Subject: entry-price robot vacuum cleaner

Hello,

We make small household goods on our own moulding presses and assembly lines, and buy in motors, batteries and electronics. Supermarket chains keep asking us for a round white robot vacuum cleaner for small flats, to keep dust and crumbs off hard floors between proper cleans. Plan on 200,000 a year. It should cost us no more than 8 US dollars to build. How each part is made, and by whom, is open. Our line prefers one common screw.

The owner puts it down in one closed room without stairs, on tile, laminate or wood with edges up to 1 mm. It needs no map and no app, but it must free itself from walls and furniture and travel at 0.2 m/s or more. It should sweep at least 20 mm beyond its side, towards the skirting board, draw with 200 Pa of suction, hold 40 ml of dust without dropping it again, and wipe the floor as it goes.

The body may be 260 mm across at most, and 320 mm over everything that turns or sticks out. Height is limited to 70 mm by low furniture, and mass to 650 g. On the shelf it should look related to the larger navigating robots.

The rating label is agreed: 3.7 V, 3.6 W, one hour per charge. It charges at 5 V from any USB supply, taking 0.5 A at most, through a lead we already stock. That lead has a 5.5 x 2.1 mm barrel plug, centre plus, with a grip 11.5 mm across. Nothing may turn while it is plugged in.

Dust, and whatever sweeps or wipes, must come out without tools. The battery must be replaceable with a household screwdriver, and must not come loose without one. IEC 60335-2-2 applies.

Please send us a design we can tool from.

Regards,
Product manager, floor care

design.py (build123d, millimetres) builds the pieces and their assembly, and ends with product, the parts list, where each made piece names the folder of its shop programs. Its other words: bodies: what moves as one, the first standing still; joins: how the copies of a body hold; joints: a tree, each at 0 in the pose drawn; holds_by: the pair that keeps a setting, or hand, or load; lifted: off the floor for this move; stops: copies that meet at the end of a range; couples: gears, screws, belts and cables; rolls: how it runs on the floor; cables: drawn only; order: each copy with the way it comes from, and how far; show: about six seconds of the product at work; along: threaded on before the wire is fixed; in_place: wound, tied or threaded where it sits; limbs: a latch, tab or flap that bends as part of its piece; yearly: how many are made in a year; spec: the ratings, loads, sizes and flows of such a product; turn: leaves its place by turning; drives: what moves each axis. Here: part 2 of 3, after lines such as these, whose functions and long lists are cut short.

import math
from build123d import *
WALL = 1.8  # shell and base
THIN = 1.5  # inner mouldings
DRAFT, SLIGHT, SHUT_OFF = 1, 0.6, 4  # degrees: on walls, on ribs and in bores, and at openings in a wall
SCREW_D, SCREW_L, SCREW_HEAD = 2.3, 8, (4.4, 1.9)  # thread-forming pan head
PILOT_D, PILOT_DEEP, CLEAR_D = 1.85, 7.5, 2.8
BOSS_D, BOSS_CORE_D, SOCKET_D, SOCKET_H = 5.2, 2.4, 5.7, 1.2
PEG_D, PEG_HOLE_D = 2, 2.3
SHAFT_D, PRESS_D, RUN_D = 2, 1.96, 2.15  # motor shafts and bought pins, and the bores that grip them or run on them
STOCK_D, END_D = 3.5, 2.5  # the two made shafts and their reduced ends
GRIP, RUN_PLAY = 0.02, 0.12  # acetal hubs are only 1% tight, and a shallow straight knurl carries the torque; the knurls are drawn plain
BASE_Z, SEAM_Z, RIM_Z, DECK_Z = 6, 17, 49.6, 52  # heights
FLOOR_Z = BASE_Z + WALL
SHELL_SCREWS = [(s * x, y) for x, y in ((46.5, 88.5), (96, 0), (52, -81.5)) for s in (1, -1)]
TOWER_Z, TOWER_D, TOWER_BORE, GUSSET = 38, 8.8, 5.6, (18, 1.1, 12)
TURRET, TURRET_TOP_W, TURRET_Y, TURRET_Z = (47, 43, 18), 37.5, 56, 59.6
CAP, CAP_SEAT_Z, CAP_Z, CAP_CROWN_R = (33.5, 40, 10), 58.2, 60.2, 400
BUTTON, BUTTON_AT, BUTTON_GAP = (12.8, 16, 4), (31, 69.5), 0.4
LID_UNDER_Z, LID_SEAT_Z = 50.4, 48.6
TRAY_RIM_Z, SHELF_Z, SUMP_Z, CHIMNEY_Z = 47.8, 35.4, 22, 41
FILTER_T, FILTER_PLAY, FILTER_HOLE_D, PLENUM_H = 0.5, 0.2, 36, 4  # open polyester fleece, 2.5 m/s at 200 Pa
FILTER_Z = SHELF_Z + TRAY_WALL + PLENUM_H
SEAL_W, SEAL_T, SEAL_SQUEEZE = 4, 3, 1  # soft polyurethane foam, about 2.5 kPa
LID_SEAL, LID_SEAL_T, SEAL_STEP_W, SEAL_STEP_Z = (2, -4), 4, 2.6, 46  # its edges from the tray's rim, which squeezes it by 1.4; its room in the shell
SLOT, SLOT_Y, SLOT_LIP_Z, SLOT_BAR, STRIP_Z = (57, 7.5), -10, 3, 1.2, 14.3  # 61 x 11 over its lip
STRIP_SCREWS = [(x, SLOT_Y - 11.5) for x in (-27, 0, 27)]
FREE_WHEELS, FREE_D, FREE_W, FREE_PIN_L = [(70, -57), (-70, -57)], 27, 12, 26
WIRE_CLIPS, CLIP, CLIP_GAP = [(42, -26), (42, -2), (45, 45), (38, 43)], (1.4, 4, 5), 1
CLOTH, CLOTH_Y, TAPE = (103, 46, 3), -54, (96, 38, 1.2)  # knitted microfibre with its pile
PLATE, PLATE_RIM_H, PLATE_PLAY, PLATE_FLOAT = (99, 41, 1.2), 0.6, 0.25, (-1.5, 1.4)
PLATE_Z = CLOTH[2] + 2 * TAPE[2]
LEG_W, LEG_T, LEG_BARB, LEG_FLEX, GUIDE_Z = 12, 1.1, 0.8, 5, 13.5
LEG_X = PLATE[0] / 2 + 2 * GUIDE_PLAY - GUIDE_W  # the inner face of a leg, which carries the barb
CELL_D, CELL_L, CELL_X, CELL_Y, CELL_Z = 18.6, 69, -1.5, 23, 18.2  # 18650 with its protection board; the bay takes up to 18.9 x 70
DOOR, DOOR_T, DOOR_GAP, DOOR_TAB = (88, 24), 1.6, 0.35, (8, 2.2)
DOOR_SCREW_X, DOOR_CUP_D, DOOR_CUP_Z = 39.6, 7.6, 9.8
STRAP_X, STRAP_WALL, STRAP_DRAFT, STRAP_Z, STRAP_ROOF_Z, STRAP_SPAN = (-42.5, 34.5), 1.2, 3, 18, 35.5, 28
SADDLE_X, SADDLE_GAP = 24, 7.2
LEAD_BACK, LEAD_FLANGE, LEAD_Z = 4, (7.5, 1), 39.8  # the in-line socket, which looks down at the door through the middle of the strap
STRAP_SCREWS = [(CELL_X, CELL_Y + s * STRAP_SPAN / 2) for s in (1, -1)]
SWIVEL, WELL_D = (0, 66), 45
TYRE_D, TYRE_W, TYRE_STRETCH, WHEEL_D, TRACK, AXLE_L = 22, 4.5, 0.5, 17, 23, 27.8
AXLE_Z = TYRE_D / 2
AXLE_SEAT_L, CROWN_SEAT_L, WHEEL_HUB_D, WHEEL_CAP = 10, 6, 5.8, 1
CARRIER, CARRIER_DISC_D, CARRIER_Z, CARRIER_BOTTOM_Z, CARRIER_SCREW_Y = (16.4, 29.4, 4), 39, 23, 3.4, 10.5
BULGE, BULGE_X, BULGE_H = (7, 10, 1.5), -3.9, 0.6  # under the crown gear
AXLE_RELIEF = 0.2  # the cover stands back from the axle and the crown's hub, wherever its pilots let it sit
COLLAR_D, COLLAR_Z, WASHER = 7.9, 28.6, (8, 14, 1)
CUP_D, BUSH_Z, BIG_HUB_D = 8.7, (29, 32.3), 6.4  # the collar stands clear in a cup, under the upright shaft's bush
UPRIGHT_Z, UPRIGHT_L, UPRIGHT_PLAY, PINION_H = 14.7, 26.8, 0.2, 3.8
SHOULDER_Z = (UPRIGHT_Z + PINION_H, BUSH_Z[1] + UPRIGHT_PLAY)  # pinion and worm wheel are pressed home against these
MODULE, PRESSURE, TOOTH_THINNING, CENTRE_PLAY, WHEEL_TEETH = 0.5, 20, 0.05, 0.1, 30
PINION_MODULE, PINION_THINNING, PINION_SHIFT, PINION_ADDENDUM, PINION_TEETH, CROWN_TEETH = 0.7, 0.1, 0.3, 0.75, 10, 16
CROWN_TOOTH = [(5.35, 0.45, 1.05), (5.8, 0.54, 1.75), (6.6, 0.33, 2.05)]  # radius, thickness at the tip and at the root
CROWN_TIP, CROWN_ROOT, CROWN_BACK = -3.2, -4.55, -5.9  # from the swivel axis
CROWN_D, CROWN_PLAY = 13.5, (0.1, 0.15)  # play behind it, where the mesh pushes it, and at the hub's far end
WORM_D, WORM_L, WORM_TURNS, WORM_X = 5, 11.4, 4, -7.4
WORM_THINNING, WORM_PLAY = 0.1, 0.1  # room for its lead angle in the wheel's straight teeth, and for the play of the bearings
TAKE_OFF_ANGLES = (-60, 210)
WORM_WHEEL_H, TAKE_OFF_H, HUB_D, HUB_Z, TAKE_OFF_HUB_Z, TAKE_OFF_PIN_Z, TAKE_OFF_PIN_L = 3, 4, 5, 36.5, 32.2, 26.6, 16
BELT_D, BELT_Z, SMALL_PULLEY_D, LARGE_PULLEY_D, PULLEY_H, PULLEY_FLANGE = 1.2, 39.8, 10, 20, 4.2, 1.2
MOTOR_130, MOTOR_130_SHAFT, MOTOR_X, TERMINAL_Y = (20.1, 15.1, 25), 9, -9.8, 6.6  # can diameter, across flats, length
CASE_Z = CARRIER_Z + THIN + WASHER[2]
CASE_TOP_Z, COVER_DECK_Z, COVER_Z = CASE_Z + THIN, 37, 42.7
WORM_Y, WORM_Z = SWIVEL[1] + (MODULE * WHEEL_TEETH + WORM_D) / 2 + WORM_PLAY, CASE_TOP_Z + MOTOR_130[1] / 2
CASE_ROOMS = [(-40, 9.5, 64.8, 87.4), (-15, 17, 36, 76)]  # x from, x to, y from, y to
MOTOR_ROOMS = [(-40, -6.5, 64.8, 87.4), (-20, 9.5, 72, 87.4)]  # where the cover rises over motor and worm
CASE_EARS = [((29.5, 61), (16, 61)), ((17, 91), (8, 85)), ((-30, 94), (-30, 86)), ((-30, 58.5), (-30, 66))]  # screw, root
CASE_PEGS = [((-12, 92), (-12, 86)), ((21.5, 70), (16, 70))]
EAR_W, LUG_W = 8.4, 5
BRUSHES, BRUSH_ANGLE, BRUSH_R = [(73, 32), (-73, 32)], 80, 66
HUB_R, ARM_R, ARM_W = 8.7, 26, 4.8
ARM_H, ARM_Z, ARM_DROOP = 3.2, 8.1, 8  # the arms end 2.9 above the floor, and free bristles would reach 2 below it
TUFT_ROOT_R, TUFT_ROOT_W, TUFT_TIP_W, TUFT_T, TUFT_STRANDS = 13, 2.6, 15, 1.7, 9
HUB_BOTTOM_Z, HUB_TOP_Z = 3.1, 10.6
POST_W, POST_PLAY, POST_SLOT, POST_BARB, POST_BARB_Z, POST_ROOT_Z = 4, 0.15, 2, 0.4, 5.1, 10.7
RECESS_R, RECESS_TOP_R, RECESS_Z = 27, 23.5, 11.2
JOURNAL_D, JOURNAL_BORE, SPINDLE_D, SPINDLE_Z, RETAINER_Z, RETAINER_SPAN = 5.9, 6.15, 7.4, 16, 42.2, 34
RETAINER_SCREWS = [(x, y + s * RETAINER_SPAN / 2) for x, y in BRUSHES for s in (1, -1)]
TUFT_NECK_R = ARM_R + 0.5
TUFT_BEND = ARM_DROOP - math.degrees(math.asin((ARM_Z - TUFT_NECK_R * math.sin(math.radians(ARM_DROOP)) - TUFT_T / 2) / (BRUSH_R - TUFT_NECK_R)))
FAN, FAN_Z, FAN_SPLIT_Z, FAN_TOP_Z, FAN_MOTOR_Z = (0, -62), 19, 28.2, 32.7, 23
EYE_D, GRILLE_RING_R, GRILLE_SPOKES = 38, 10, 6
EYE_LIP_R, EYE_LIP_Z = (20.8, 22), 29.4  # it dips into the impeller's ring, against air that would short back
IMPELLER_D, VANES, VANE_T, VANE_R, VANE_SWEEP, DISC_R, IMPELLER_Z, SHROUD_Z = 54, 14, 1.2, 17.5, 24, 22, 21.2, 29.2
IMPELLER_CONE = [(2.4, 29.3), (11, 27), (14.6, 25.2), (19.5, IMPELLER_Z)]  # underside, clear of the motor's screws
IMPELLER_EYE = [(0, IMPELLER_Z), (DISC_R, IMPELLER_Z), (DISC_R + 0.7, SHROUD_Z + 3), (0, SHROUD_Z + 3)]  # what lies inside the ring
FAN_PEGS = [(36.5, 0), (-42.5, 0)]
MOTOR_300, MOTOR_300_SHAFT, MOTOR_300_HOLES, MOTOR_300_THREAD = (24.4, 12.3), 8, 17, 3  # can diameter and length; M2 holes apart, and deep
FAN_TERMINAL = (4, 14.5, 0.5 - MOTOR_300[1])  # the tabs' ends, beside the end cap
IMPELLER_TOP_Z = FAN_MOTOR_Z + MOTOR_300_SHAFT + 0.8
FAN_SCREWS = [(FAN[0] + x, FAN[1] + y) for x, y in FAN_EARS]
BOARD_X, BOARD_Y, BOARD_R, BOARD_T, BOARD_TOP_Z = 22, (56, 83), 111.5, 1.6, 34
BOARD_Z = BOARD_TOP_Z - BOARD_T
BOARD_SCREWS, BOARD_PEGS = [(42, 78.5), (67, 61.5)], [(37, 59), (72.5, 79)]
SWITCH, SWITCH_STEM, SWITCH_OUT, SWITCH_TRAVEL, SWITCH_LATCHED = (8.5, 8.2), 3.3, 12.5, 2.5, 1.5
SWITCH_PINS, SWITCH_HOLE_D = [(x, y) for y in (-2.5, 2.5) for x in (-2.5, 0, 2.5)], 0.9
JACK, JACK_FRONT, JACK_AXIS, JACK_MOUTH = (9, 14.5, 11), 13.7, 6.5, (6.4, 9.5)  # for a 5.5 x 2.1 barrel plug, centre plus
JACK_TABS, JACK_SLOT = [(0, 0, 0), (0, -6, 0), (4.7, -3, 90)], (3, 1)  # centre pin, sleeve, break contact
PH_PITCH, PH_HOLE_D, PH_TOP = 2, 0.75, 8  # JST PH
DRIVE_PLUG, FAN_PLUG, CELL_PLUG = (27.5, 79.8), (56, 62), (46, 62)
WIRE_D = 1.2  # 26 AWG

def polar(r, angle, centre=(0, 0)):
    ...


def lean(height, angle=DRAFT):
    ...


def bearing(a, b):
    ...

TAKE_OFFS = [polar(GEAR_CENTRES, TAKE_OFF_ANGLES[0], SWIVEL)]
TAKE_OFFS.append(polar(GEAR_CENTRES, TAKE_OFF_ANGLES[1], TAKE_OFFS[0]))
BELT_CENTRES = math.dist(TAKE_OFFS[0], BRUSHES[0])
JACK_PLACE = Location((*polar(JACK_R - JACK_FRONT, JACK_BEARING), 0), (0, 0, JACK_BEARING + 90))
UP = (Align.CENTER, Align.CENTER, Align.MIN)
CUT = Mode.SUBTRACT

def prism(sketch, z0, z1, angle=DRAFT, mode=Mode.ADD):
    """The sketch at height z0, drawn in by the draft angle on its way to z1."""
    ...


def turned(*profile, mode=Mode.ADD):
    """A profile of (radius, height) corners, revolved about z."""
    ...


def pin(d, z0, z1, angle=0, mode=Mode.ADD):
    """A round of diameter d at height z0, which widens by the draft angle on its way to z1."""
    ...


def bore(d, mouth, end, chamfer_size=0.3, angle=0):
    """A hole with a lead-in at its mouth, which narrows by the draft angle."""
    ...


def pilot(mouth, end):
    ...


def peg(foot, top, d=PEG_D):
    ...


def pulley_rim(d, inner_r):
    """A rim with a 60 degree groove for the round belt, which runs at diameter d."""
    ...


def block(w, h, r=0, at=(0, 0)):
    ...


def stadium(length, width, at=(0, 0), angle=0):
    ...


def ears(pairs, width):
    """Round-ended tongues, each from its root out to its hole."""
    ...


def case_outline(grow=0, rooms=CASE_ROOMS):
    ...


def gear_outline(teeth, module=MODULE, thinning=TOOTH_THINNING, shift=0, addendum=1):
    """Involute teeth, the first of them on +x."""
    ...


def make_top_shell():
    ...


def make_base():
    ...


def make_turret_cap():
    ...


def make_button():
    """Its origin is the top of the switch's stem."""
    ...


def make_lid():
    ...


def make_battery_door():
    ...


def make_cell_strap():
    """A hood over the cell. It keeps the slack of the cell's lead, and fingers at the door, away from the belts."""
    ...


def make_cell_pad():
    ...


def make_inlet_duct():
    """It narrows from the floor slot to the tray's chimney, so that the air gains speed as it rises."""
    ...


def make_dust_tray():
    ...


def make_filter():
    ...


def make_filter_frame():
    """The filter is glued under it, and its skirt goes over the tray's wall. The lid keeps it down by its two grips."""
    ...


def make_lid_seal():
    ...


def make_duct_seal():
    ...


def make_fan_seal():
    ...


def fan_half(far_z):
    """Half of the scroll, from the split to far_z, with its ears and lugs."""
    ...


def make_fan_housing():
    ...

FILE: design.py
def make_fan_cover():
    collar = SHELF_Z - SEAL_T + SEAL_SQUEEZE
    with BuildPart() as cover:
        fan_half(FAN_TOP_Z)
        pin(EYE_D + 2 * THIN, collar, FAN_TOP_Z)
        pin(EYE_D, FAN_TOP_Z - THIN, collar, mode=CUT)
        turned((EYE_LIP_R[0], EYE_LIP_Z), (EYE_LIP_R[1], EYE_LIP_Z), (EYE_LIP_R[1], FAN_TOP_Z - THIN), (EYE_LIP_R[0] - 0.1, FAN_TOP_Z - THIN))
        with BuildSketch(Plane.XY.offset(collar)):  # finger guard
            with PolarLocations(EYE_D / 4 + 0.3, GRILLE_SPOKES):
                Rectangle(EYE_D / 2 + 0.6, 1.3)
            Circle(GRILLE_RING_R + 0.65)
            Circle(GRILLE_RING_R - 0.65, mode=CUT)
            with PolarLocations(GRILLE_RING_R / 2, GRILLE_SPOKES):
                Rectangle(GRILLE_RING_R, 1.3)
            Circle(HUB_D / 2 + 2.1)
            Circle(HUB_D / 2 + 0.8, mode=CUT)
        extrude(amount=-1.3)
        with Locations(*FAN_PEGS):
            bore(PEG_HOLE_D, FAN_SPLIT_Z, FAN_SPLIT_Z + THIN)
    return cover.part


def make_impeller():
    """Backward-curved vanes between a conical disc and a ring that lies outside it, so that it leaves a plain mould."""
    tip_r, top = IMPELLER_D / 2, SHROUD_Z + 1.2
    with BuildSketch() as vanes:
        with PolarLocations(0, VANES):
            SlotArc(Edge.make_three_point_arc((VANE_R, 0), polar((VANE_R + tip_r) / 2 - 0.2, -0.4 * VANE_SWEEP), polar(tip_r - 0.8, -VANE_SWEEP)), VANE_T)
    with BuildPart() as outer:
        prism(vanes.sketch, SHROUD_Z, IMPELLER_Z)
        pin(IMPELLER_D, SHROUD_Z, top)
        turned(*IMPELLER_EYE, mode=CUT)
    with BuildPart() as impeller:
        prism(vanes.sketch, IMPELLER_Z, EYE_LIP_Z - 0.8)
        turned((0, IMPELLER_Z), *[(r, z + 1.2) for r, z in [(0, IMPELLER_CONE[0][1] + 0.6), *IMPELLER_CONE]], (tip_r, IMPELLER_Z + 1.2), (tip_r, IMPELLER_Z))
        turned(*IMPELLER_EYE, mode=Mode.INTERSECT)
        turned((0, IMPELLER_Z), (0, IMPELLER_CONE[0][1]), *IMPELLER_CONE, mode=CUT)
        add(outer.part)
        pin(HUB_D - 0.3, FAN_MOTOR_Z + 2, IMPELLER_TOP_Z, DRAFT)
        bore(PRESS_D, FAN_MOTOR_Z + 2, FAN_MOTOR_Z + MOTOR_300_SHAFT)  # blind: the shaft's end sets the impeller's height
    return impeller.part


# ---- Drive

def make_gear_case():
    motor_rear = MOTOR_X - MOTOR_130[2]
    with BuildPart() as case:
        with BuildSketch() as plate:
            add([case_outline(THIN + 0.3), ears(CASE_EARS, EAR_W), ears(CASE_PEGS, LUG_W)])
            with Locations(SWIVEL):
                Circle(WELL_D / 2 + WALL)
        prism(plate.sketch, CASE_Z, CASE_TOP_Z, 0)
        with Locations(SWIVEL):
            spigot = WELL_D / 2 - lean(CASE_Z - BASE_Z) - 0.15
            turned((spigot - 1.4, CASE_Z), (spigot, CASE_Z), (spigot, CASE_Z - 1.5), (spigot - 0.5, CASE_Z - 2), (spigot - 1.4, CASE_Z - 2))
            pin(CUP_D + 2 * THIN, BUSH_Z[0] + THIN, CASE_TOP_Z, DRAFT)
            pin(BIG_HUB_D, BUSH_Z[1], BUSH_Z[0], DRAFT)
            bore(CUP_D, CASE_Z, BUSH_Z[0], 0.3, SLIGHT)
            bore(STOCK_D + RUN_PLAY, *BUSH_Z)
        with Locations(*TAKE_OFFS):
            pin(HUB_D, TAKE_OFF_HUB_Z - 0.1, CASE_TOP_Z, DRAFT)
            bore(SHAFT_D - GRIP, TAKE_OFF_HUB_Z - 0.1, TAKE_OFF_PIN_Z)
        for x in (MOTOR_X + 0.7, motor_rear - 0.7):  # forks for the motor's two bearing bosses
            with BuildPart():
                prism(block(1.3, 10, at=(x, WORM_Y)), CASE_TOP_Z, WORM_Z + 2.5, SLIGHT)
                with BuildSketch(Plane.YZ.offset(x)):
                    with Locations((WORM_Y, WORM_Z)):
                        Circle(3.1)
                        Polygon((-3.1, 0), (3.1, 0), (3.4, 3), (-3.4, 3), align=None)
                extrude(amount=2, both=True, mode=CUT)
        with Locations(*[hole for hole, _ in CASE_EARS]):
            pin(CLEAR_D, CASE_Z, CASE_TOP_Z, mode=CUT)
        with Locations(*[hole for hole, _ in CASE_PEGS]):
            peg(CASE_TOP_Z, CASE_TOP_Z + 2.5)
    return case.part


def cover_openings():
    """Ways out of the gear cover for the motor's two wires."""
    with BuildPart() as openings:
        for s in (1, -1):
            prism(block(6, WIRE_D + 2.4, at=(CASE_ROOMS[0][0] - 0.5, WORM_Y + s * TERMINAL_Y)), CASE_TOP_Z, WORM_Z + 2, SHUT_OFF)
    return openings.part


def make_gear_cover():
    """Both small pulleys stand out through its low deck, clear of the grease; the deck keeps their gears down."""
    deck, tip = COVER_DECK_Z + 1.3, UPRIGHT_Z + UPRIGHT_L + 0.6
    with BuildPart() as cover:
        prism(case_outline(THIN), CASE_TOP_Z, deck)
        prism(case_outline(THIN - lean(deck - CASE_TOP_Z), MOTOR_ROOMS), deck, COVER_Z + THIN)
        fillet(cover.edges().group_by(Axis.Z)[-1], 1.5)
        prism(ears(CASE_EARS, EAR_W), CASE_TOP_Z, CASE_TOP_Z + THIN, 0)
        prism(ears(CASE_PEGS, LUG_W), CASE_TOP_Z, CASE_TOP_Z + THIN, 0)
        prism(case_outline(), CASE_TOP_Z, COVER_DECK_Z, mode=CUT)
        prism(case_outline(-lean(COVER_DECK_Z - CASE_TOP_Z), MOTOR_ROOMS), COVER_DECK_Z, COVER_Z, mode=CUT)
        with Locations(SWIVEL):  # top bush of the upright shaft
            pin(END_D + 2 * THIN, tip + 1.2, deck, DRAFT)
            bore(END_D + RUN_PLAY, COVER_DECK_Z, tip, 0.5)
        with Locations(*TAKE_OFFS):
            bore(SMALL_PULLEY_D + 2 * PULLEY_FLANGE + 1, COVER_DECK_Z, deck, 0.15)
        for back in (4, 16):  # ribs that hold the motor down
            prism(block(1.2, 12, at=(MOTOR_X - back, WORM_Y)), COVER_Z, CASE_TOP_Z + MOTOR_130[1], 0)
        add(cover_openings(), mode=CUT)
        with Locations(*[hole for hole, _ in CASE_EARS]):
            pin(CLEAR_D, CASE_TOP_Z, CASE_TOP_Z + THIN, mode=CUT)
        with Locations(*[hole for hole, _ in CASE_PEGS]):
            bore(RUN_D, CASE_TOP_Z, CASE_TOP_Z + THIN)
    return cover.part


def make_worm():
    """Single start, right hand. A gap of its thread faces the worm wheel's tooth."""
    lead, root, tip = math.pi * MODULE, WORM_D / 2 - 1.25 * MODULE, WORM_D / 2 + MODULE
    half = lambda r: (lead / 2 - WORM_THINNING) / 2 - (r - WORM_D / 2) * math.tan(math.radians(PRESSURE))
    start = -WORM_X - WORM_TURNS / 2 * lead
    with BuildPart() as worm:
        with BuildSketch(Plane.XZ):
            Polygon(*[(r, start + s * half(r)) for r, s in ((root - 0.2, -1), (tip, -1), (tip, 1), (root - 0.2, 1))], align=None)
        sweep(path=Edge.make_helix(lead, WORM_TURNS * lead, WORM_D / 2, center=(0, 0, start)), is_frenet=True)
        turned((0, 0), (tip, 0), (tip, 2.2), (root, 3), (root, WORM_L), (0, WORM_L))
        bore(PRESS_D, 0, MOTOR_X + MOTOR_130_SHAFT - WORM_X)
    return worm.part


def make_worm_wheel():
    """Its hub stops on the shaft's upper shoulder. When the robot is lifted, the swivel unit hangs by it on the case's bush."""
    low, high = WORM_Z - WORM_WHEEL_H / 2, WORM_Z + WORM_WHEEL_H / 2
    with BuildPart() as wheel:
        prism(gear_outline(WHEEL_TEETH), low, high, 0)
        pin(11, high - 1.3, high, mode=CUT)
        pin(BIG_HUB_D, SHOULDER_Z[1], HUB_Z)
        bore(END_D - GRIP, SHOULDER_Z[1], HUB_Z, 0.15)
    return wheel.part


def make_take_off_gear():
    """A gear with the small belt pulley above it, so that the belt goes on last."""
    low, high, top = WORM_Z - TAKE_OFF_H / 2, WORM_Z + TAKE_OFF_H / 2, BELT_Z + PULLEY_H / 2
    with BuildPart() as gear:
        prism(gear_outline(WHEEL_TEETH), low, high, 0)
        pulley_rim(SMALL_PULLEY_D, 0)
        pin(SMALL_PULLEY_D + 2 * PULLEY_FLANGE, high, top - PULLEY_H)
        pin(10.6, high - 0.8, low, DRAFT, CUT)
        pin(HUB_D, TAKE_OFF_HUB_Z, high, DRAFT)
        turned((2.15, top - PULLEY_H), (3.2, top - PULLEY_H), (3.3, top), (2.05, top), mode=CUT)
        bore(RUN_D, TAKE_OFF_HUB_Z, top)
    return gear.part


def make_pinion():
    """It stops on the shaft's lower shoulder."""
    with BuildPart() as pinion:
        prism(gear_outline(PINION_TEETH, PINION_MODULE, PINION_THINNING, PINION_SHIFT, PINION_ADDENDUM), 0, PINION_H, 0)
        bore(END_D - GRIP, PINION_H, 0, 0.15)
    return pinion.part


def make_crown_gear():
    """Its origin lies on the swivel axis. The step in its bore stops on the axle's shoulder, and the long hub places the axle between the carrier's walls."""
    wall = CARRIER[0] / 2 - THIN - lean(BIG_HUB_D / 2)  # the walls lean in over the hub
    back, end = CROWN_PLAY[0] - wall, wall - CROWN_PLAY[1]
    with BuildPart() as tooth:
        for radius, at_tip, at_root in CROWN_TOOTH:
            with BuildSketch(Plane.YZ.offset(radius)):
                Polygon((-at_root / 2, CROWN_ROOT), (at_root / 2, CROWN_ROOT), (at_tip / 2, CROWN_TIP), (-at_tip / 2, CROWN_TIP), align=None)
        loft(ruled=True)
    with BuildPart() as crown:
        pin(CROWN_D, CROWN_BACK, CROWN_ROOT)
        pin(BIG_HUB_D - 0.2, end, CROWN_ROOT, SLIGHT)
        pin(BIG_HUB_D, back, CROWN_ROOT)
        with PolarLocations(0, CROWN_TEETH):
            add(tooth.part)
        pin(END_D + 0.2, back, -AXLE_SEAT_L / 2, mode=CUT)  # it passes the wheel's knurl
        pin(STOCK_D - GRIP, -AXLE_SEAT_L / 2, CROWN_SEAT_L - AXLE_SEAT_L / 2, mode=CUT)
        pin(STOCK_D + 0.05, CROWN_SEAT_L - AXLE_SEAT_L / 2, end, DRAFT, CUT)
    return crown.part


def stepped_profile(length, low, high):
    """A chamfered shaft that is of the wire's full size from low to high, and reduced at both ends."""
    end, stock = END_D / 2, STOCK_D / 2
    return [(0, 0), (end - 0.3, 0), (end, 0.3), (end, low), (stock - 0.1, low), (stock, low + 0.3), (stock, high - 0.3), (stock - 0.1, high),
            (end, high), (end, length - 0.3), (end - 0.3, length), (0, length)]


UPRIGHT_PROFILE = stepped_profile(UPRIGHT_L, *[z - UPRIGHT_Z for z in SHOULDER_Z])
AXLE_PROFILE = stepped_profile(AXLE_L, (AXLE_L - AXLE_SEAT_L) / 2, (AXLE_L + AXLE_SEAT_L) / 2)


def make_upright_shaft():
    with BuildPart() as shaft:
        turned(*UPRIGHT_PROFILE)
    return shaft.part


def make_axle():
    with BuildPart() as shaft:
        turned(*AXLE_PROFILE)
    return shaft.part


def axle_seats():
    with Locations((0, 0, AXLE_Z)):
        Cylinder((END_D + RUN_PLAY) / 2, 2 * CARRIER[0], rotation=(0, 90, 0), mode=CUT)


def carrier_outline(grow=0):
    return block(CARRIER[0] + 2 * grow, CARRIER[1] + 2 * grow, CARRIER[2] + grow)


def make_carrier():
    """It swivels on the upright shaft, in a bore nearly three diameters long. Its collar only centres the thrust washer."""
    disc_top, foot = CARRIER_Z + THIN, SHOULDER_Z[0] + UPRIGHT_PLAY
    with BuildPart() as carrier:
        pin(CARRIER_DISC_D, CARRIER_Z, disc_top)
        prism(carrier_outline(lean(CARRIER_Z - AXLE_Z)), CARRIER_Z, AXLE_Z)
        prism(carrier_outline(-THIN), AXLE_Z, CARRIER_Z, mode=CUT)
        collar_r = COLLAR_D / 2 - lean(COLLAR_Z - disc_top, SLIGHT)
        turned((0, disc_top), (COLLAR_D / 2, disc_top), (collar_r, COLLAR_Z - 0.3), (collar_r - 0.3, COLLAR_Z), (0, COLLAR_Z))
        pin(BIG_HUB_D, foot, CARRIER_Z, DRAFT)
        bore(STOCK_D + RUN_PLAY, foot, COLLAR_Z)
        with GridLocations(0, 2 * CARRIER_SCREW_Y, 1, 2):
            pin(BOSS_D, AXLE_Z - 0.8, CARRIER_Z, DRAFT)  # the bosses stand proud, as pilots for the cover
            pilot(AXLE_Z - 0.8, CARRIER_Z - 0.5)
        axle_seats()
    return carrier.part


CARRIER_SEAT_Z = AXLE_Z - 0.8 - THIN


def axle_way():
    """The cover's notches: as deep as the carrier's seats, and wider."""
    with BuildPart() as way:
        with BuildSketch(Plane.YZ):
            with Locations((0, AXLE_Z)):
                SlotOverall(END_D + RUN_PLAY + 2 * AXLE_RELIEF, END_D + RUN_PLAY)
        extrude(amount=CARRIER[0] / 2 + 1, both=True)
    return way.part


def make_carrier_cover():
    """It keeps the axle from dropping out; the carrier alone guides it."""
    with BuildPart() as cover:
        prism(carrier_outline(), AXLE_Z, CARRIER_BOTTOM_Z)
        fillet(cover.edges().group_by(Axis.Z)[0], 0.6)
        prism(block(*BULGE, (BULGE_X, 0)), CARRIER_BOTTOM_Z, CARRIER_BOTTOM_Z - BULGE_H, 20)
        prism(carrier_outline(AXLE_RELIEF - THIN), AXLE_Z, CARRIER_BOTTOM_Z + 1.2, mode=CUT)
        prism(block(BULGE[0] - 2, BULGE[1] - 2.4, 0.5, (BULGE_X, 0)), CARRIER_BOTTOM_Z + 1.2, CARRIER_BOTTOM_Z + 1.1 - BULGE_H, 10, CUT)
        with GridLocations(0, 2 * CARRIER_SCREW_Y, 1, 2):
            pin(SCREW_HEAD[0] + 2.9, AXLE_Z, CARRIER_BOTTOM_Z + 1, SLIGHT)
            pin(SCREW_HEAD[0] + 0.5, CARRIER_SEAT_Z, CARRIER_BOTTOM_Z, DRAFT, CUT)
            pin(BOSS_D + 0.3, AXLE_Z - 0.8, AXLE_Z, 10, CUT)
            pin(CLEAR_D, CARRIER_SEAT_Z, AXLE_Z, mode=CUT)
        add(axle_way(), mode=CUT)
    return cover.part


def mirrored(half):
    """A profile from its upper half, for a wheel that is the same on both sides."""
    return [*half, *[(r, -z) for r, z in reversed(half) if z]]


def make_drive_wheel():
    """Its bore is blind, and stops on the axle's end."""
    rim, side, stop = WHEEL_D / 2, TYRE_W / 2, (AXLE_L - TRACK) / 2
    with BuildPart() as wheel:
        turned(*mirrored([(0, side), (WHEEL_HUB_D / 2, side), (WHEEL_HUB_D / 2 + 0.1, 0.7), (rim - 1.5, 0.7), (rim - 1.4, side),
                          (rim - 0.3, side), (rim, side - 0.3), (rim, 0.8), (rim + 0.4, 0.4)]))
        peg(side, stop + WHEEL_CAP, WHEEL_HUB_D)
        bore(END_D - GRIP, -side, stop)
    return wheel.part


def make_tyre():
    rim, side = WHEEL_D / 2 - TYRE_STRETCH / 2, TYRE_W / 2
    with BuildPart() as tyre:
        with BuildSketch(Plane.XZ) as section:
            Polygon(*mirrored([(rim + 0.4, 0.4), (rim, 0.8), (rim, side), (TYRE_D / 2, side)]), align=None)
            fillet(section.vertices().group_by(Axis.X)[-1], 1)
        revolve(axis=Axis.Z)
    return tyre.part


def make_free_wheel():
    r, side = FREE_D / 2, FREE_W / 2
    with BuildPart() as wheel:
        with BuildSketch(Plane.XZ):
            with BuildLine():
                ThreePointArc((r - 1.8, side), (r, 0), (r - 1.8, -side))
                web = [(r - 1.8, side), (r - 2.9, side), (r - 3.1, 0.8), (HUB_D / 2 + 0.1, 0.8), (HUB_D / 2, side + 0.5), (RUN_D / 2 + 0.35, side + 0.5), (RUN_D / 2 + 0.05, side + 0.2)]
                Polyline(*mirrored(web))
            make_face()
        revolve(axis=Axis.Z)
    return wheel.part


# ---- Side brushes

def make_brush_pulley():
    """The large pulley on its hollow spindle, which ends in the brush's square post: two fingers with a ramped barb each."""
    foot, top, inner, flat = HUB_BOTTOM_Z + 0.1, RETAINER_Z + 3.4, LARGE_PULLEY_D / 2 - 2, POST_W / 2
    with BuildPart() as post:
        with BuildSketch(Plane.XZ):
            Polygon((POST_SLOT / 2, POST_ROOT_Z), (flat, POST_ROOT_Z), (flat, POST_BARB_Z + 0.05), (flat + POST_BARB, POST_BARB_Z - 0.35), (flat + POST_BARB, POST_BARB_Z - 0.6),
                    (flat - 0.2, foot), (POST_SLOT / 2 + lean(POST_ROOT_Z - foot, SLIGHT), foot), align=None)
            mirror(about=Plane.YZ)
        extrude(amount=POST_W, both=True)
        prism(block(2 * POST_W, POST_W), POST_ROOT_Z, foot, SLIGHT, Mode.INTERSECT)
        pin(JOURNAL_D, foot, POST_ROOT_Z, mode=Mode.INTERSECT)
    with BuildPart() as pulley:
        pulley_rim(LARGE_PULLEY_D, inner)
        pin(2 * inner, BELT_Z - 0.7, BELT_Z + 0.7)
        pin(SPINDLE_D, SPINDLE_Z, RETAINER_Z - 0.3, SLIGHT)
        peg(RETAINER_Z - 0.3, top, JOURNAL_D)
        pin(JOURNAL_D, POST_ROOT_Z, SPINDLE_Z)
        add(post.part)
        pin(3, RECESS_Z + 1.5, top, SLIGHT, CUT)
        pin(1.5, RECESS_Z + 1.5, POST_ROOT_Z, SLIGHT, CUT)
    return pulley.part


def make_pulley_retainer():
    with BuildPart() as retainer:
        prism(stadium(RETAINER_SPAN + EAR_W, EAR_W, angle=90), 0, THIN, 0)
        pin(JOURNAL_BORE + 2 * WALL, 0, 3)
        bore(JOURNAL_BORE, 0, 3, 0.4)
        with GridLocations(0, RETAINER_SPAN, 1, 2):
            pin(EAR_W, -SOCKET_H, 0)
            bore(SOCKET_D - 0.2, -SOCKET_H, 0)
            pin(CLEAR_D, 0, THIN, mode=CUT)
    return retainer.part


def arm_place(k):
    return Location((0, 0, ARM_Z), (0, 0, 120 * k)) * Rot(0, ARM_DROOP, 0)


def make_bristle_tuft(bend=TUFT_BEND):
    """A fan of nylon bristles along x, measured from the brush's axis; the floor bends it up at its neck."""
    spread = math.degrees(math.atan2((TUFT_TIP_W - TUFT_ROOT_W) / 2, BRUSH_R - ARM_R))
    apex = (ARM_R - TUFT_NECK_R - TUFT_ROOT_W / 2 / math.tan(math.radians(spread)), 0)
    long, step, half = BRUSH_R - TUFT_NECK_R - apex[0], 2 * spread / TUFT_STRANDS, TUFT_ROOT_W / 2
    edge = []
    for k in range(TUFT_STRANDS):
        a = -spread + k * step
        edge += [polar(long - 0.8 * (k % 2), a + 0.1 * step, apex), polar(long - 0.8 * (k % 2), a + 0.9 * step, apex), polar(long * (0.45 + 0.15 * (k % 2)), a + step, apex)]
    with BuildPart() as tuft:
        with Locations((TUFT_ROOT_R, 0, 0)):
            Box(TUFT_NECK_R - TUFT_ROOT_R, TUFT_ROOT_W, TUFT_T, align=(Align.MIN, Align.CENTER, Align.CENTER))
        with BuildSketch(Plane(Location((TUFT_NECK_R, 0, 0), (0, -bend, 0)))):
            Polygon((-0.3, -half), (0.2, -half), *edge[:-1], (0.2, half), (-0.3, half), align=None)
        extrude(amount=TUFT_T / 2, both=True)
    return tuft.part


def make_brush_hub():
    widest, roof, socket = ARM_Z - lean(HUB_R, ARM_DROOP), HUB_TOP_Z - THIN, POST_W + POST_PLAY + 2 * lean(HUB_TOP_Z - POST_BARB_Z, SLIGHT)
    with BuildPart() as arm:
        with BuildSketch(Plane.YZ.offset(HUB_R - 1.2)):
            SlotOverall(ARM_W, ARM_H)
        extrude(amount=ARM_R - HUB_R + 1.2)
        chamfer(arm.faces().sort_by(Axis.X)[-1].edges(), 0.3)
        add(make_bristle_tuft(0), mode=CUT)
    with BuildPart() as hub:
        turned((0, HUB_BOTTOM_Z), (HUB_R - 0.8, HUB_BOTTOM_Z), (HUB_R, widest), (HUB_R - 0.5, HUB_TOP_Z), (0, HUB_TOP_Z))
        with Locations(*[arm_place(k) for k in range(3)]):
            add(arm.part)
        turned((0, HUB_BOTTOM_Z), (HUB_R - 2, HUB_BOTTOM_Z), (HUB_R - 2.2, roof), (4.3, roof), (4.1, POST_BARB_Z), (0, POST_BARB_Z), mode=CUT)
        prism(block(socket, socket), HUB_TOP_Z, POST_BARB_Z, SLIGHT, CUT)  # the post's barbs click under this socket
        prism(block(socket + 0.7, socket + 0.7), HUB_TOP_Z, HUB_TOP_Z - 0.6, 35, CUT)
    return hub.part

def make_belt():
    """Round the small pulley at the origin and the large one on +x."""
    slope = math.degrees(math.asin((LARGE_PULLEY_D - SMALL_PULLEY_D) / 2 / BELT_CENTRES))
    small, large = polar(SMALL_PULLEY_D / 2, 90 + slope), polar(LARGE_PULLEY_D / 2, 90 + slope, (BELT_CENTRES, 0))
    with BuildPart() as belt:
        with BuildLine() as middle:
            Line(small, large)
            ThreePointArc(large, (BELT_CENTRES + LARGE_PULLEY_D / 2, 0), (large[0], -large[1]))
            Line((large[0], -large[1]), (small[0], -small[1]))
            ThreePointArc((small[0], -small[1]), (-SMALL_PULLEY_D / 2, 0), small)
        with BuildSketch(Plane(origin=(*small, 0), z_dir=(*polar(1, slope), 0))):
            Circle(BELT_D / 2)
        sweep(path=middle.wire())
    return belt.part


# ---- Cloth

def make_cloth():
    with BuildPart() as cloth:
        prism(block(*CLOTH[:2], 3), 0, CLOTH[2], 0)
    return cloth.part


def make_cloth_plate():
    """A leg at each end snaps up through a guide in the base; the barbs keep the plate when the robot is lifted.

    They point inward, so that they bite deeper when the cloth is peeled off and the plate bows.
    """
    top, barb = PLATE_Z + PLATE[2], GUIDE_Z - PLATE_FLOAT[0]
    with BuildPart() as legs:
        with BuildSketch(Plane.XZ):
            Polygon((LEG_X + LEG_T + 0.2, top), (LEG_X + LEG_T - 0.1, barb + 2.4), (LEG_X + 0.2, barb + 2.4), (LEG_X - LEG_BARB, barb + 0.4),
                    (LEG_X - LEG_BARB, barb), (LEG_X, barb), (LEG_X + 0.1, top), align=None)
            mirror(about=Plane.YZ)
        extrude(amount=LEG_W, both=True)
        prism(block(2 * PLATE[0], LEG_W), top, barb + 2.4, SLIGHT, Mode.INTERSECT)
    with BuildPart() as plate:
        prism(block(PLATE[0] - 0.2, PLATE[1] - 0.2, 2.5), top, PLATE_Z - PLATE_RIM_H)
        prism(block(TAPE[0] + 0.8, TAPE[1] + 0.8, 2.2), PLATE_Z - PLATE_RIM_H, PLATE_Z, 10, CUT)  # the rim places the tape
        add(legs.part)
    return plate.part


def make_tape():
    with BuildPart() as tape:
        prism(block(*TAPE[:2], 2), 0, TAPE[2], 0)
    return tape.part


# ---- Board and bought parts

def ph_width(ways):
    return (ways - 1) * PH_PITCH + 3.9


def ph_pins(ways):
    return [((k - (ways - 1) / 2) * PH_PITCH, 0) for k in range(ways)]


def board_outline():
    with BuildSketch() as outline:
        with Locations((BOARD_X, BOARD_Y[0])):
            Rectangle(BOARD_R, BOARD_Y[1] - BOARD_Y[0], align=Align.MIN)
        Circle(BOARD_R, mode=Mode.INTERSECT)
        fillet(outline.vertices(), 2)
    return outline.sketch


def make_board():
    with BuildPart() as board:
        prism(board_outline(), 0, BOARD_T, 0)
        with BuildSketch():
            with Locations(*BOARD_SCREWS):
                Circle(CLEAR_D / 2)
            with Locations(*BOARD_PEGS):
                Circle(PEG_HOLE_D / 2)
            with Locations(BUTTON_AT), Locations(*SWITCH_PINS):
                Circle(SWITCH_HOLE_D / 2)
            for at, ways in ((DRIVE_PLUG, 2), (FAN_PLUG, 2), (CELL_PLUG, 3)):
                with Locations(at), Locations(*ph_pins(ways)):
                    Circle(PH_HOLE_D / 2)
            for x, y, angle in JACK_TABS:
                with Locations(JACK_PLACE * Pos(x, y)):
                    SlotOverall(*JACK_SLOT, rotation=angle)
        extrude(amount=BOARD_T, mode=CUT)
    return board.part


def make_switch():
    wide, high = SWITCH
    with BuildPart() as body:
        Box(wide, wide, high, align=UP)
        chamfer(body.edges().group_by(Axis.Z)[-1], 0.3)
        prism(block(SWITCH_STEM + 0.2, SWITCH_STEM + 0.2), high, high - 1, 0, CUT)
        prism(block(SWITCH_STEM + 1.2, SWITCH_STEM + 1.2), high - 0.7, high - 1.8 - SWITCH_TRAVEL, 0, CUT)
        with Locations(*SWITCH_PINS):
            prism(block(0.6, 0.3), 0, -3.5, 0)
    return body.part


def make_switch_stem():
    with BuildPart() as stem:
        prism(block(SWITCH_STEM + 1, SWITCH_STEM + 1), SWITCH[1] - 1.75, SWITCH[1] - 0.75, 0)
        prism(block(SWITCH_STEM, SWITCH_STEM), SWITCH[1] - 0.75, SWITCH_OUT, 0)
        chamfer(stem.edges().group_by(Axis.Z)[-1], 0.3)
    return stem.part


def make_charging_socket():
    (wide, long, high), (mouth, deep) = JACK, JACK_MOUTH
    with BuildPart() as socket:
        prism(block(wide, 3.5, at=(0, 1.75 - JACK_FRONT)), 0, high, 0)
        prism(block(wide, long, at=(0, long / 2 - JACK_FRONT)), 0, JACK_AXIS, 0)
        with Locations(Location((0, -JACK_FRONT, JACK_AXIS), (-90, 0, 0))):
            pin(0.9 * wide, 0, long)
            pin(mouth, 0, deep, mode=CUT)
            pin(2, 1, deep)
        for x, y, angle in JACK_TABS:
            with Locations(Location((x, y, 0), (0, 0, angle))):
                prism(block(2.4, 0.5), -3.5, 1, 0)
    return socket.part


def ph_socket(ways, back=0):
    """A header with pins for the board, or an in-line socket with a flange, and a back for its crimped leads."""
    wide = ph_width(ways)
    with BuildPart() as socket:
        prism(block(wide, 4.5, at=(0, -0.55)), -back, 6, 0)
        if back:
            seat = LEAD_Z - STRAP_ROOF_Z - STRAP_WALL
            prism(block(wide, LEAD_FLANGE[0], at=(0, -0.55)), seat - LEAD_FLANGE[1], seat, 0)
        prism(block(wide - 1, 3.5, at=(0, -0.55)), 1.2, 6, 0, CUT)
        prism(block(1.2, 0.5, at=(0, 1.45)), 2, 6, 0, CUT)  # key way
        if not back:
            with Locations(*ph_pins(ways)):
                prism(block(0.5, 0.5), 0, -3.4, 0)
    return socket.part


def ph_plug(ways):
    wide = ph_width(ways)
    with BuildPart() as plug:
        prism(block(wide - 1, 3.54, at=(0, -0.55)), 1.2, PH_TOP, 0)
        prism(block(wide, 4.5, at=(0, -0.55)), PH_TOP - 1, PH_TOP, 0)
        prism(block(1, 0.6, at=(0, 1.4)), 2.5, PH_TOP, 0)  # key
    return plug.part


def make_cell():
    with BuildPart() as cell:
        Cylinder(CELL_D / 2, CELL_L)
        fillet(cell.edges().filter_by(GeomType.CIRCLE), 0.8)
    return cell.part


def motor_can(d, flats, length, cap, boss):
    """A brushed motor's can with its front on z = 0, its plastic end cap, and bearing bosses (diameter, height in front and behind)."""
    with BuildPart() as can:
        for less, z0, z1 in ((0, 0, cap - length), (1, cap - length, -length)):
            with BuildSketch(Plane.XY.offset(z0)):
                Circle((d - less) / 2)
                if flats:
                    Rectangle(d, flats - less, mode=Mode.INTERSECT)
            extrude(amount=z1 - z0)
        fillet(can.edges().group_by(Axis.Z)[-1], 0.9)
        pin(boss[0], -length - boss[2], boss[1])
        pin(SHAFT_D + 0.04, -2.6, boss[1], mode=CUT)
    return can.part


def make_drive_motor():
    with BuildPart() as motor:
        add(motor_can(*MOTOR_130, 5, (6.1, 1.6, 1.5)))
        with GridLocations(2 * TERMINAL_Y, 0, 2, 1):
            prism(block(0.4, 2), -MOTOR_130[2], -MOTOR_130[2] - 3, 0)
    return motor.part


def make_fan_motor():
    with BuildPart() as motor:
        add(motor_can(MOTOR_300[0], 0, MOTOR_300[1], 2.5, (6, 1.2, 0.5)))
        with Locations((0, FAN_TERMINAL[1] - 2.5, FAN_TERMINAL[2])), GridLocations(2 * FAN_TERMINAL[0], 0, 2, 1):
            Box(2, 5, 0.4)
        with GridLocations(MOTOR_300_HOLES, 0, 2, 1):
            pin(2, 0, -MOTOR_300_THREAD, mode=CUT)
    return motor.part


def motor_shaft(out):
    with BuildPart() as shaft:
        peg(-2.5, out, SHAFT_D)
    return shaft.part


def dowel(length):
    with BuildPart() as dowel_pin:
        Cylinder(SHAFT_D / 2, length, align=UP)
        chamfer(dowel_pin.edges().filter_by(GeomType.CIRCLE), 0.2)
    return dowel_pin.part


def make_thrust_washer():
    with BuildPart() as washer:
        Cylinder(WASHER[1] / 2, WASHER[2], align=UP)
        Cylinder(WASHER[0] / 2, WASHER[2], align=UP, mode=CUT)
    return washer.part


def pan_screw(d, length, head, point):
    r, high = head[0] / 2, head[1]
    with BuildPart() as screw:
        turned((0, -length), (point[0] / 2, -length), (d / 2, point[1] - length), (d / 2, 0), (r, 0), (r, 0.55 * high), (0.65 * r, high), (0, high))
        for angle in (0, 90):  # cross recess
            prism(stadium(r + 0.2, 0.55, angle=angle), high, high - 1, 5, CUT)
    return screw.part


def at(place, z, turn=0):
    return Location((*place, z), (0, 0, turn))


def along_x(x, y, z):
    """A place for a round piece whose axis lies across the robot."""
    return Plane((x, y, z), x_dir=(0, 1, 0), z_dir=(1, 0, 0)).location


def from_below(place, z):
    return Location((*place, z), (180, 0, 0))


LEAD_PLACE = Plane((CELL_X + 0.55, CELL_Y, LEAD_Z), x_dir=(0, 1, 0), z_dir=(0, 0, -1)).location
BRUSH_PLACES = [at(BRUSHES[0], 0, BRUSH_ANGLE), at(BRUSHES[1], 0, 180 - BRUSH_ANGLE)]
SCREW_SETS = {
    "shell": [from_below(p, TOWER_Z - WALL) for p in SHELL_SCREWS],
    "carrier": [from_below((SWIVEL[0], SWIVEL[1] + s * CARRIER_SCREW_Y), CARRIER_SEAT_Z) for s in (1, -1)],
    "case": [at(hole, CASE_TOP_Z + THIN) for hole, _ in CASE_EARS],
    "retainer": [at(p, RETAINER_Z + THIN) for p in RETAINER_SCREWS],
    "strip": [at(p, STRIP_Z + THIN) for p in STRIP_SCREWS],
    "fan": [at(p, FAN_SPLIT_Z + THIN) for p in FAN_SCREWS],
    "strap": [at(p, STRAP_Z + THIN) for p in STRAP_SCREWS],
    "board": [at(p, BOARD_TOP_Z) for p in BOARD_SCREWS],
    "door": [from_below((DOOR_SCREW_X, CELL_Y), DOOR_CUP_Z - THIN)],
}
SCREWS = [(name, place) for name, places in SCREW_SETS.items() for place in places]

if __name__ == "__main__":
    screw, motor_screw = pan_screw(SCREW_D, SCREW_L, SCREW_HEAD, (0.5, 1.8)), pan_screw(2, 4, (4, 1.6), (1.5, 0.25))
    take_off, belt, pulley, retainer = make_take_off_gear(), make_belt(), make_brush_pulley(), make_pulley_retainer()
    hub, tuft, wheel, tyre, free_wheel = make_brush_hub(), make_bristle_tuft(), make_drive_wheel(), make_tyre(), make_free_wheel()
    tape, gear_pin, wheel_pin, socket_2, plug_2, plug_3 = make_tape(), dowel(TAKE_OFF_PIN_L), dowel(FREE_PIN_L), ph_socket(2), ph_plug(2), ph_plug(3)
    assembly = Compound(children=[
        Location() * make_base(),  # Base-1
        Location() * make_top_shell(),  # Top shell-1
        at((0, TURRET_Y), CAP_SEAT_Z) * make_turret_cap(),  # Turret cap-1
        at(BUTTON_AT, BOARD_TOP_Z + SWITCH_OUT) * make_button(),  # Button-1
        Location() * make_lid(),  # Lid-1
        Pos(0, 0, LID_UNDER_Z - LID_SEAL_T) * make_lid_seal(),  # Lid seal-1
        Location() * make_dust_tray(),  # Dust tray-1
        Pos(0, 0, FILTER_Z) * make_filter(),  # Filter-1
        Pos(0, 0, FILTER_Z + FILTER_T) * make_filter_frame(),  # Filter frame-1
        at((0, SLOT_Y), SUMP_Z - SEAL_T) * make_duct_seal(),  # Duct seal-1
        at(FAN, SHELF_Z - SEAL_T) * make_fan_seal(),  # Fan seal-1
        Location() * make_inlet_duct(),  # Inlet duct-1
        at(FAN, 0) * make_fan_housing(),  # Fan housing-1
        at(FAN, 0) * make_fan_cover(),  # Fan cover-1
        at(FAN, 0) * make_impeller(),  # Impeller-1
        at(FAN, FAN_MOTOR_Z) * make_fan_motor(),  # Fan motor-1
        at(FAN, FAN_MOTOR_Z) * motor_shaft(MOTOR_300_SHAFT),  # Fan motor shaft-1
        *[at((FAN[0] + s * MOTOR_300_HOLES / 2, FAN[1]), FAN_MOTOR_Z + THIN) * motor_screw for s in (1, -1)],  # Motor screw
        Location() * make_gear_case(),  # Gear case-1
        Location() * make_gear_cover(),  # Gear cover-1
        along_x(MOTOR_X, WORM_Y, WORM_Z) * make_drive_motor(),  # Drive motor-1
        along_x(MOTOR_X, WORM_Y, WORM_Z) * motor_shaft(MOTOR_130_SHAFT),  # Drive motor shaft-1
        along_x(WORM_X, WORM_Y, WORM_Z) * make_worm(),  # Worm-1
        at(SWIVEL, 0, 90) * make_worm_wheel(),  # Worm wheel-1
        at(SWIVEL, UPRIGHT_Z) * make_upright_shaft(),  # Upright shaft-1
        at(SWIVEL, UPRIGHT_Z, 180 + 180 / PINION_TEETH) * make_pinion(),  # Pinion-1
        *[at(p, 0, way + 180) * take_off for p, way in zip(TAKE_OFFS, TAKE_OFF_ANGLES)],  # Take-off gear
        *[at(p, TAKE_OFF_PIN_Z) * gear_pin for p in TAKE_OFFS],  # Gear pin
        at(SWIVEL, 0) * make_carrier(),  # Carrier-1
        at(SWIVEL, 0) * make_carrier_cover(),  # Carrier cover-1
        at(SWIVEL, CARRIER_Z + THIN) * make_thrust_washer(),  # Thrust washer-1
        along_x(-AXLE_L / 2, SWIVEL[1], AXLE_Z) * make_axle(),  # Axle-1
        along_x(*SWIVEL, AXLE_Z) * make_crown_gear(),  # Crown gear-1
        *[along_x(s * TRACK / 2, SWIVEL[1], AXLE_Z) * Rot(90 - 90 * s, 0, 0) * wheel for s in (1, -1)],  # Drive wheel
        *[along_x(s * TRACK / 2, SWIVEL[1], AXLE_Z) * tyre for s in (1, -1)],  # Tyre
        *[at(p, BELT_Z, bearing(p, q)) * belt for p, q in zip(TAKE_OFFS, BRUSHES)],  # Belt
        *[place * pulley for place in BRUSH_PLACES],  # Brush pulley
        *[at(p, RETAINER_Z) * retainer for p in BRUSHES],  # Pulley retainer
        *[place * hub for place in BRUSH_PLACES],  # Brush hub
        *[place * arm_place(k) * tuft for place in BRUSH_PLACES for k in range(3)],  # Bristle tuft
        *[along_x(*p, FREE_D / 2) * free_wheel for p in FREE_WHEELS],  # Free wheel
        *[along_x(x - FREE_PIN_L / 2, y, FREE_D / 2) * wheel_pin for x, y in FREE_WHEELS],  # Wheel pin
        along_x(CELL_X, CELL_Y, CELL_Z) * make_cell(),  # Cell-1
        Location() * make_cell_strap(),  # Cell strap-1
        at((CELL_X, CELL_Y), BASE_Z + DOOR_T) * make_cell_pad(),  # Cell pad-1
        Location() * make_battery_door(),  # Battery door-1
        Pos(0, 0, BOARD_Z) * make_board(),  # Board-1
        at(BUTTON_AT, BOARD_TOP_Z) * make_switch(),  # Power switch-1
        at(BUTTON_AT, BOARD_TOP_Z) * make_switch_stem(),  # Power switch stem-1
        Pos(0, 0, BOARD_TOP_Z) * JACK_PLACE * make_charging_socket(),  # Charging socket-1
        *[at(p, BOARD_TOP_Z) * socket_2 for p in (DRIVE_PLUG, FAN_PLUG)],  # Motor socket
        *[at(p, BOARD_TOP_Z) * plug_2 for p in (DRIVE_PLUG, FAN_PLUG)],  # Motor plug
        at(CELL_PLUG, BOARD_TOP_Z) * ph_socket(3),  # Cell socket-1
        *[place * plug_3 for place in (at(CELL_PLUG, BOARD_TOP_Z), LEAD_PLACE)],  # Cell plug
        LEAD_PLACE * ph_socket(3, LEAD_BACK),  # Lead socket-1
        at((0, CLOTH_Y), 0) * make_cloth_plate(),  # Cloth plate-1
        at((0, CLOTH_Y), PLATE_Z - TAPE[2]) * tape,  # Hook tape-1
        at((0, CLOTH_Y), CLOTH[2]) * tape,  # Loop tape-1
        at((0, CLOTH_Y), 0) * make_cloth(),  # Cloth-1
        *[place * screw for _, place in SCREWS],  # Screw
    ])


# ---- The product

def made(name, material, finish, **more):
    return {name: {"folder": name.lower().replace(" ", "_").replace("-", "_"), "material": material, "finish": finish, **more}}


def bought(name, what, material, finish, grams, **more):
    return {name: {"bought": what, "material": material, "finish": finish, "grams": grams, **more}}


def copies(name, *numbers):
    return [f"{name}-{n}" for n in numbers]


def screws(name):
    return [f"Screw-{k + 1}" for k, (its, _) in enumerate(SCREWS) if its == name]


def put(what, way=None, travel=40):
    step = {"put": [what] if isinstance(what, str) else what}
    return {**step, "from": way, "travel": travel} if way else step


def hinge(name, moves, where, axis, on="frame", **more):
    return {"name": name, "type": "hinge", "on": on, "moves": moves, "at": where, "axis": axis, **more}


def wire(colour, *points):
    return {"d": WIRE_D, "finish": f"{colour} plastic", "through": [["frame", list(p), list(way)] for p, way in points]}


BEND = 3 * WIRE_D
PLUG_TOP_Z = BOARD_TOP_Z + PH_TOP


def from_floor(x, y):
    """Up past the board's rear edge, well ahead of the belt, and over into a plug."""
    return [((x, y - 2 * BEND, 24), UPWARD), ((x, y - 2 * BEND, PLUG_TOP_Z), UPWARD), ((x, y - BEND, PLUG_TOP_Z + BEND), FORWARD), ((x, y, PLUG_TOP_Z), DOWNWARD)]


def drive_wire(colour, s):
    terminal, x, y = (MOTOR_X - MOTOR_130[2] - 3, WORM_Y + s * TERMINAL_Y, WORM_Z), DRIVE_PLUG[0] + s * PH_PITCH / 2, DRIVE_PLUG[1]
    over, lane = PLUG_TOP_Z + BEND, y + 2 * BEND + s * WIRE_D / 2
    return wire(colour, (terminal, LEFT), ((terminal[0] - 4, terminal[1], WORM_Z), LEFT), ((terminal[0] - 8.5, terminal[1], WORM_Z + 5.5), UPWARD),
                ((terminal[0] - 2, terminal[1] + 2, over), (1, 0.3, 0)), ((0, lane, over), RIGHT), ((x - 4.5, lane, over), RIGHT), ((x, y + BEND, over), BACKWARD), ((x, y, PLUG_TOP_Z), DOWNWARD))


def fan_wire(colour, s):
    x, y, z = FAN[0] + s * FAN_TERMINAL[0], FAN[1] + FAN_TERMINAL[1], FAN_MOTOR_Z + FAN_TERMINAL[2]
    clipped, lane = FLOOR_Z + 3.4 - s * 0.65, y + 5 - s * 0.7
    (x0, y0), (x1, y1), (x2, y2) = WIRE_CLIPS[:3]
    return wire(colour, ((x, y, z), FORWARD), ((x + 5, lane, z), RIGHT), ((x0 - 7, lane, clipped), RIGHT), ((x0, y0 - 5, clipped), FORWARD), ((x1, y1 + 3, clipped), FORWARD),
                ((x2 + 1, 15, clipped + 4), FORWARD), ((x2, 32, clipped + 4), FORWARD), ((x2, y2 - 2, clipped), FORWARD), ((x2, y2 + 2, clipped), FORWARD),
                *from_floor(FAN_PLUG[0] + s * PH_PITCH / 2, FAN_PLUG[1]))


def cell_wire(colour, s):
    """The cell's own lead, 100 long. Its loop lies in the strap, and lets the cell be laid aside while the plug is worked through the bay."""
    end, y, lane = CELL_X - CELL_L / 2, CELL_Y + s * PH_PITCH, CELL_Y + 6.4 - s * 1.3
    high, low, plug = STRAP_ROOF_Z - 1.2, CELL_Z + CELL_D / 2 + 0.7, LEAD_Z - PH_TOP
    return wire(colour, ((end, y, CELL_Z + 5), LEFT), ((end - BEND, y, CELL_Z + 5 + BEND), UPWARD), ((end + 2, y, high - 1), RIGHT), ((CELL_X - SADDLE_X + 1, y, high), RIGHT),
                ((CELL_X - 6, lane, high), RIGHT), ((CELL_X + 15, lane, high), RIGHT), ((CELL_X + 19.5, (y + lane) / 2, (high + low) / 2), (0, y - lane, low - high)),
                ((CELL_X + 15, y, low), LEFT), ((CELL_X + BEND, y, low), LEFT), ((CELL_X, y, plug), UPWARD))


def supply_wire(colour, s):
    y, back, (x1, y1), clipped = CELL_Y + s * PH_PITCH, LEAD_Z + LEAD_BACK, WIRE_CLIPS[3], FLOOR_Z + 3 - s * 1.25
    return wire(colour, ((CELL_X, y, back), UPWARD), ((CELL_X + BEND, y, back + BEND), RIGHT), ((24, y, STRAP_ROOF_Z + 3), RIGHT), ((34, y, STRAP_ROOF_Z + 2.5), RIGHT),
                ((x1 + 1, y + 2, 31), (0, 0.3, -1)), ((x1, y1 - 8, clipped + 3), (0, 1, -1)), ((x1, y1 - 2, clipped), FORWARD), ((x1, y1 + 2, clipped), FORWARD),
                *from_floor(CELL_PLUG[0] + s * PH_PITCH, CELL_PLUG[1]))


UPWARD, DOWNWARD, RIGHT, LEFT, FORWARD, BACKWARD = [0, 0, 1], [0, 0, -1], [1, 0, 0], [-1, 0, 0], [0, 1, 0], [0, -1, 0]
WHITE, BLACK, GREY, NATURAL = "#f1f0f3 plastic", "#17171a plastic", "#8d9096 plastic", "#ece6d2 plastic"
DRIVE_MOTOR = "small brushed DC motor 130, 3.7 V, 13000 rpm, with knurled shaft"
FAN_MOTOR = "small brushed DC motor 300, fast winding, 3.7 V 1.7 W, 11000 rpm, with knurled shaft"
PUSH_SWITCH = "PCB latching push switch 8.5 x 8.5, self-locking"
FASTENER_TAPE = "hook-and-loop tape 96 x 38, a pair: hooks to stick on, loops to sew on"
MOTOR_TORQUE, MOTOR_STALL, MOTOR_RPM, GEAR_EFFICIENCY = 0.0007, 0.0037, 10000, 0.4  # N m and rpm under load
CROWN_RATIO = CROWN_TEETH / PINION_TEETH
SIDES = (("right", 1), ("left", 2))

product = {
    "name": "Round robot vacuum cleaner",
    "yearly": 200000,
    "pieces": {
        **made("Base", "ABS", WHITE), **made("Top shell", "ABS", WHITE), **made("Lid", "ABS", WHITE), **made("Button", "ABS", WHITE),
        **made("Turret cap", "ABS", "#c9c9cc paint"), **made("Battery door", "ABS", WHITE), **made("Cell strap", "ABS", BLACK),
        **made("Inlet duct", "ABS", BLACK), **made("Dust tray", "ABS", GREY), **made("Filter", "felt", "white felt"), **made("Filter frame", "ABS", BLACK),
        **made("Lid seal", "foam", "black foam"), **made("Duct seal", "foam", "black foam"), **made("Fan seal", "foam", "black foam"),
        **made("Fan housing", "ABS", BLACK), **made("Fan cover", "ABS", BLACK), **made("Impeller", "PP", "#d9dade plastic"),
        **made("Gear case", "acetal (POM)", BLACK), **made("Gear cover", "acetal (POM)", BLACK), **made("Carrier", "PA6", GREY), **made("Carrier cover", "PA6", GREY),
        **made("Worm", "PA6", NATURAL), **made("Worm wheel", "acetal (POM)", NATURAL), **made("Take-off gear", "acetal (POM)", NATURAL),
        **made("Pinion", "PA6", NATURAL), **made("Crown gear", "acetal (POM)", NATURAL),
        **made("Upright shaft", "cold-heading steel C10C", "nickel"), **made("Axle", "cold-heading steel C10C", "nickel"),
        **made("Drive wheel", "acetal (POM)", NATURAL), **made("Tyre", "TPE", "black rubber"), **made("Free wheel", "PP", GREY),
        **made("Brush pulley", "acetal (POM)", NATURAL), **made("Pulley retainer", "PA6", BLACK), **made("Brush hub", "PP", BLACK),
        **made("Cloth plate", "ABS", WHITE), **made("Cloth", "fabric", "#d4d5d7 fabric"), **made("Cell pad", "foam", "black foam"), **made("Board", "FR4", "#d8c23c plastic"),
        **bought("Bristle tuft", "tuft of nylon bristles 0.15 x 53", "PA6", BLACK, 0.35, flexible=True),
        **bought("Belt", "round rubber drive belt 1.2 mm, endless, 168 long", "rubber NBR", "black rubber", 0.25, flexible=True),
        **bought("Drive motor", DRIVE_MOTOR, "steel", "zinc steel", 16.6), **bought("Drive motor shaft", DRIVE_MOTOR, "steel", "steel", 0.27),
        **bought("Fan motor", FAN_MOTOR, "steel", "zinc steel", 21.6, threads=[
            {"male": False, "d": 2, "pitch": 0.4, "from": [s * MOTOR_300_HOLES / 2, 0, 0], "to": [s * MOTOR_300_HOLES / 2, 0, -MOTOR_300_THREAD]} for s in (1, -1)]),
        **bought("Fan motor shaft", FAN_MOTOR, "steel", "steel", 0.24),
        **bought("Cell", "lithium-ion cell 18650, 3.7 V 1.2 Ah, with protection board, NTC thermistor and leads", "steel", "#8f6bb5 plastic", 38),
        **bought("Power switch", PUSH_SWITCH, "pa66", BLACK, 0.97), **bought("Power switch stem", PUSH_SWITCH, "pom", WHITE, 0.13),
        **bought("Charging socket", "DC barrel socket 5.5 x 2.1, for boards, 24 V 2.5 A", "pbt", BLACK, 1.65),
        **bought("Motor socket", "JST PH header B2B-PH-K, 2 A", "pa66", NATURAL, 0.15), **bought("Motor plug", "JST PH plug PHR-2, 2 A", "pa66", WHITE, 0.1),
        **bought("Cell socket", "JST PH header B3B-PH-K, 2 A", "pa66", NATURAL, 0.2), **bought("Cell plug", "JST PH plug PHR-3, 2 A", "pa66", WHITE, 0.15),
        **bought("Lead socket", "flanged in-line socket for JST PH plugs, 3 ways, 2 A, with leads", "pa66", WHITE, 0.3),
        **bought("Hook tape", FASTENER_TAPE, "fabric", "white fabric", 1.3), **bought("Loop tape", FASTENER_TAPE, "fabric", "white fabric", 1),
        **bought("Thrust washer", "shim ring 8 x 14 x 1, steel, DIN 988", "steel", "steel", 0.8),
        **bought("Gear pin", f"steel gear pin 2 x {TAKE_OFF_PIN_L}, knurled over 4 mm at one end", "steel", "nickel", 0.39),
        "Wheel pin": {"bought": f"ISO2338 2x{FREE_PIN_L}"},
        "Screw": {"bought": f"TAPPING {SCREW_D}x{SCREW_L}"}, "Motor screw": {"bought": "ISO7045 M2x4"},  # the M2 screws have a nylon locking patch
    },
    "bodies": {
        "frame": ["Base-1"],
        "carrier": ["Carrier-1", "Carrier cover-1", "Thrust washer-1", *screws("carrier")],
        "axle": ["Axle-1", "Crown gear-1", *copies("Drive wheel", 1, 2), *copies("Tyre", 1, 2)],
        "upright shaft": ["Upright shaft-1", "Pinion-1", "Worm wheel-1"],
        "worm": ["Drive motor shaft-1", "Worm-1"],
        **{f"{side} take-off": [f"Take-off gear-{n}"] for side, n in SIDES},
        **{f"{side} brush": [f"Brush pulley-{n}", f"Brush hub-{n}", *copies("Bristle tuft", *range(3 * n - 2, 3 * n + 1))] for side, n in SIDES},
        **{f"{side} wheel": [f"Free wheel-{n}"] for side, n in SIDES},
        "impeller": ["Fan motor shaft-1", "Impeller-1"],
        "cloth": ["Cloth plate-1", "Hook tape-1", "Loop tape-1", "Cloth-1"],
        "button": ["Power switch stem-1", "Button-1"],
    },
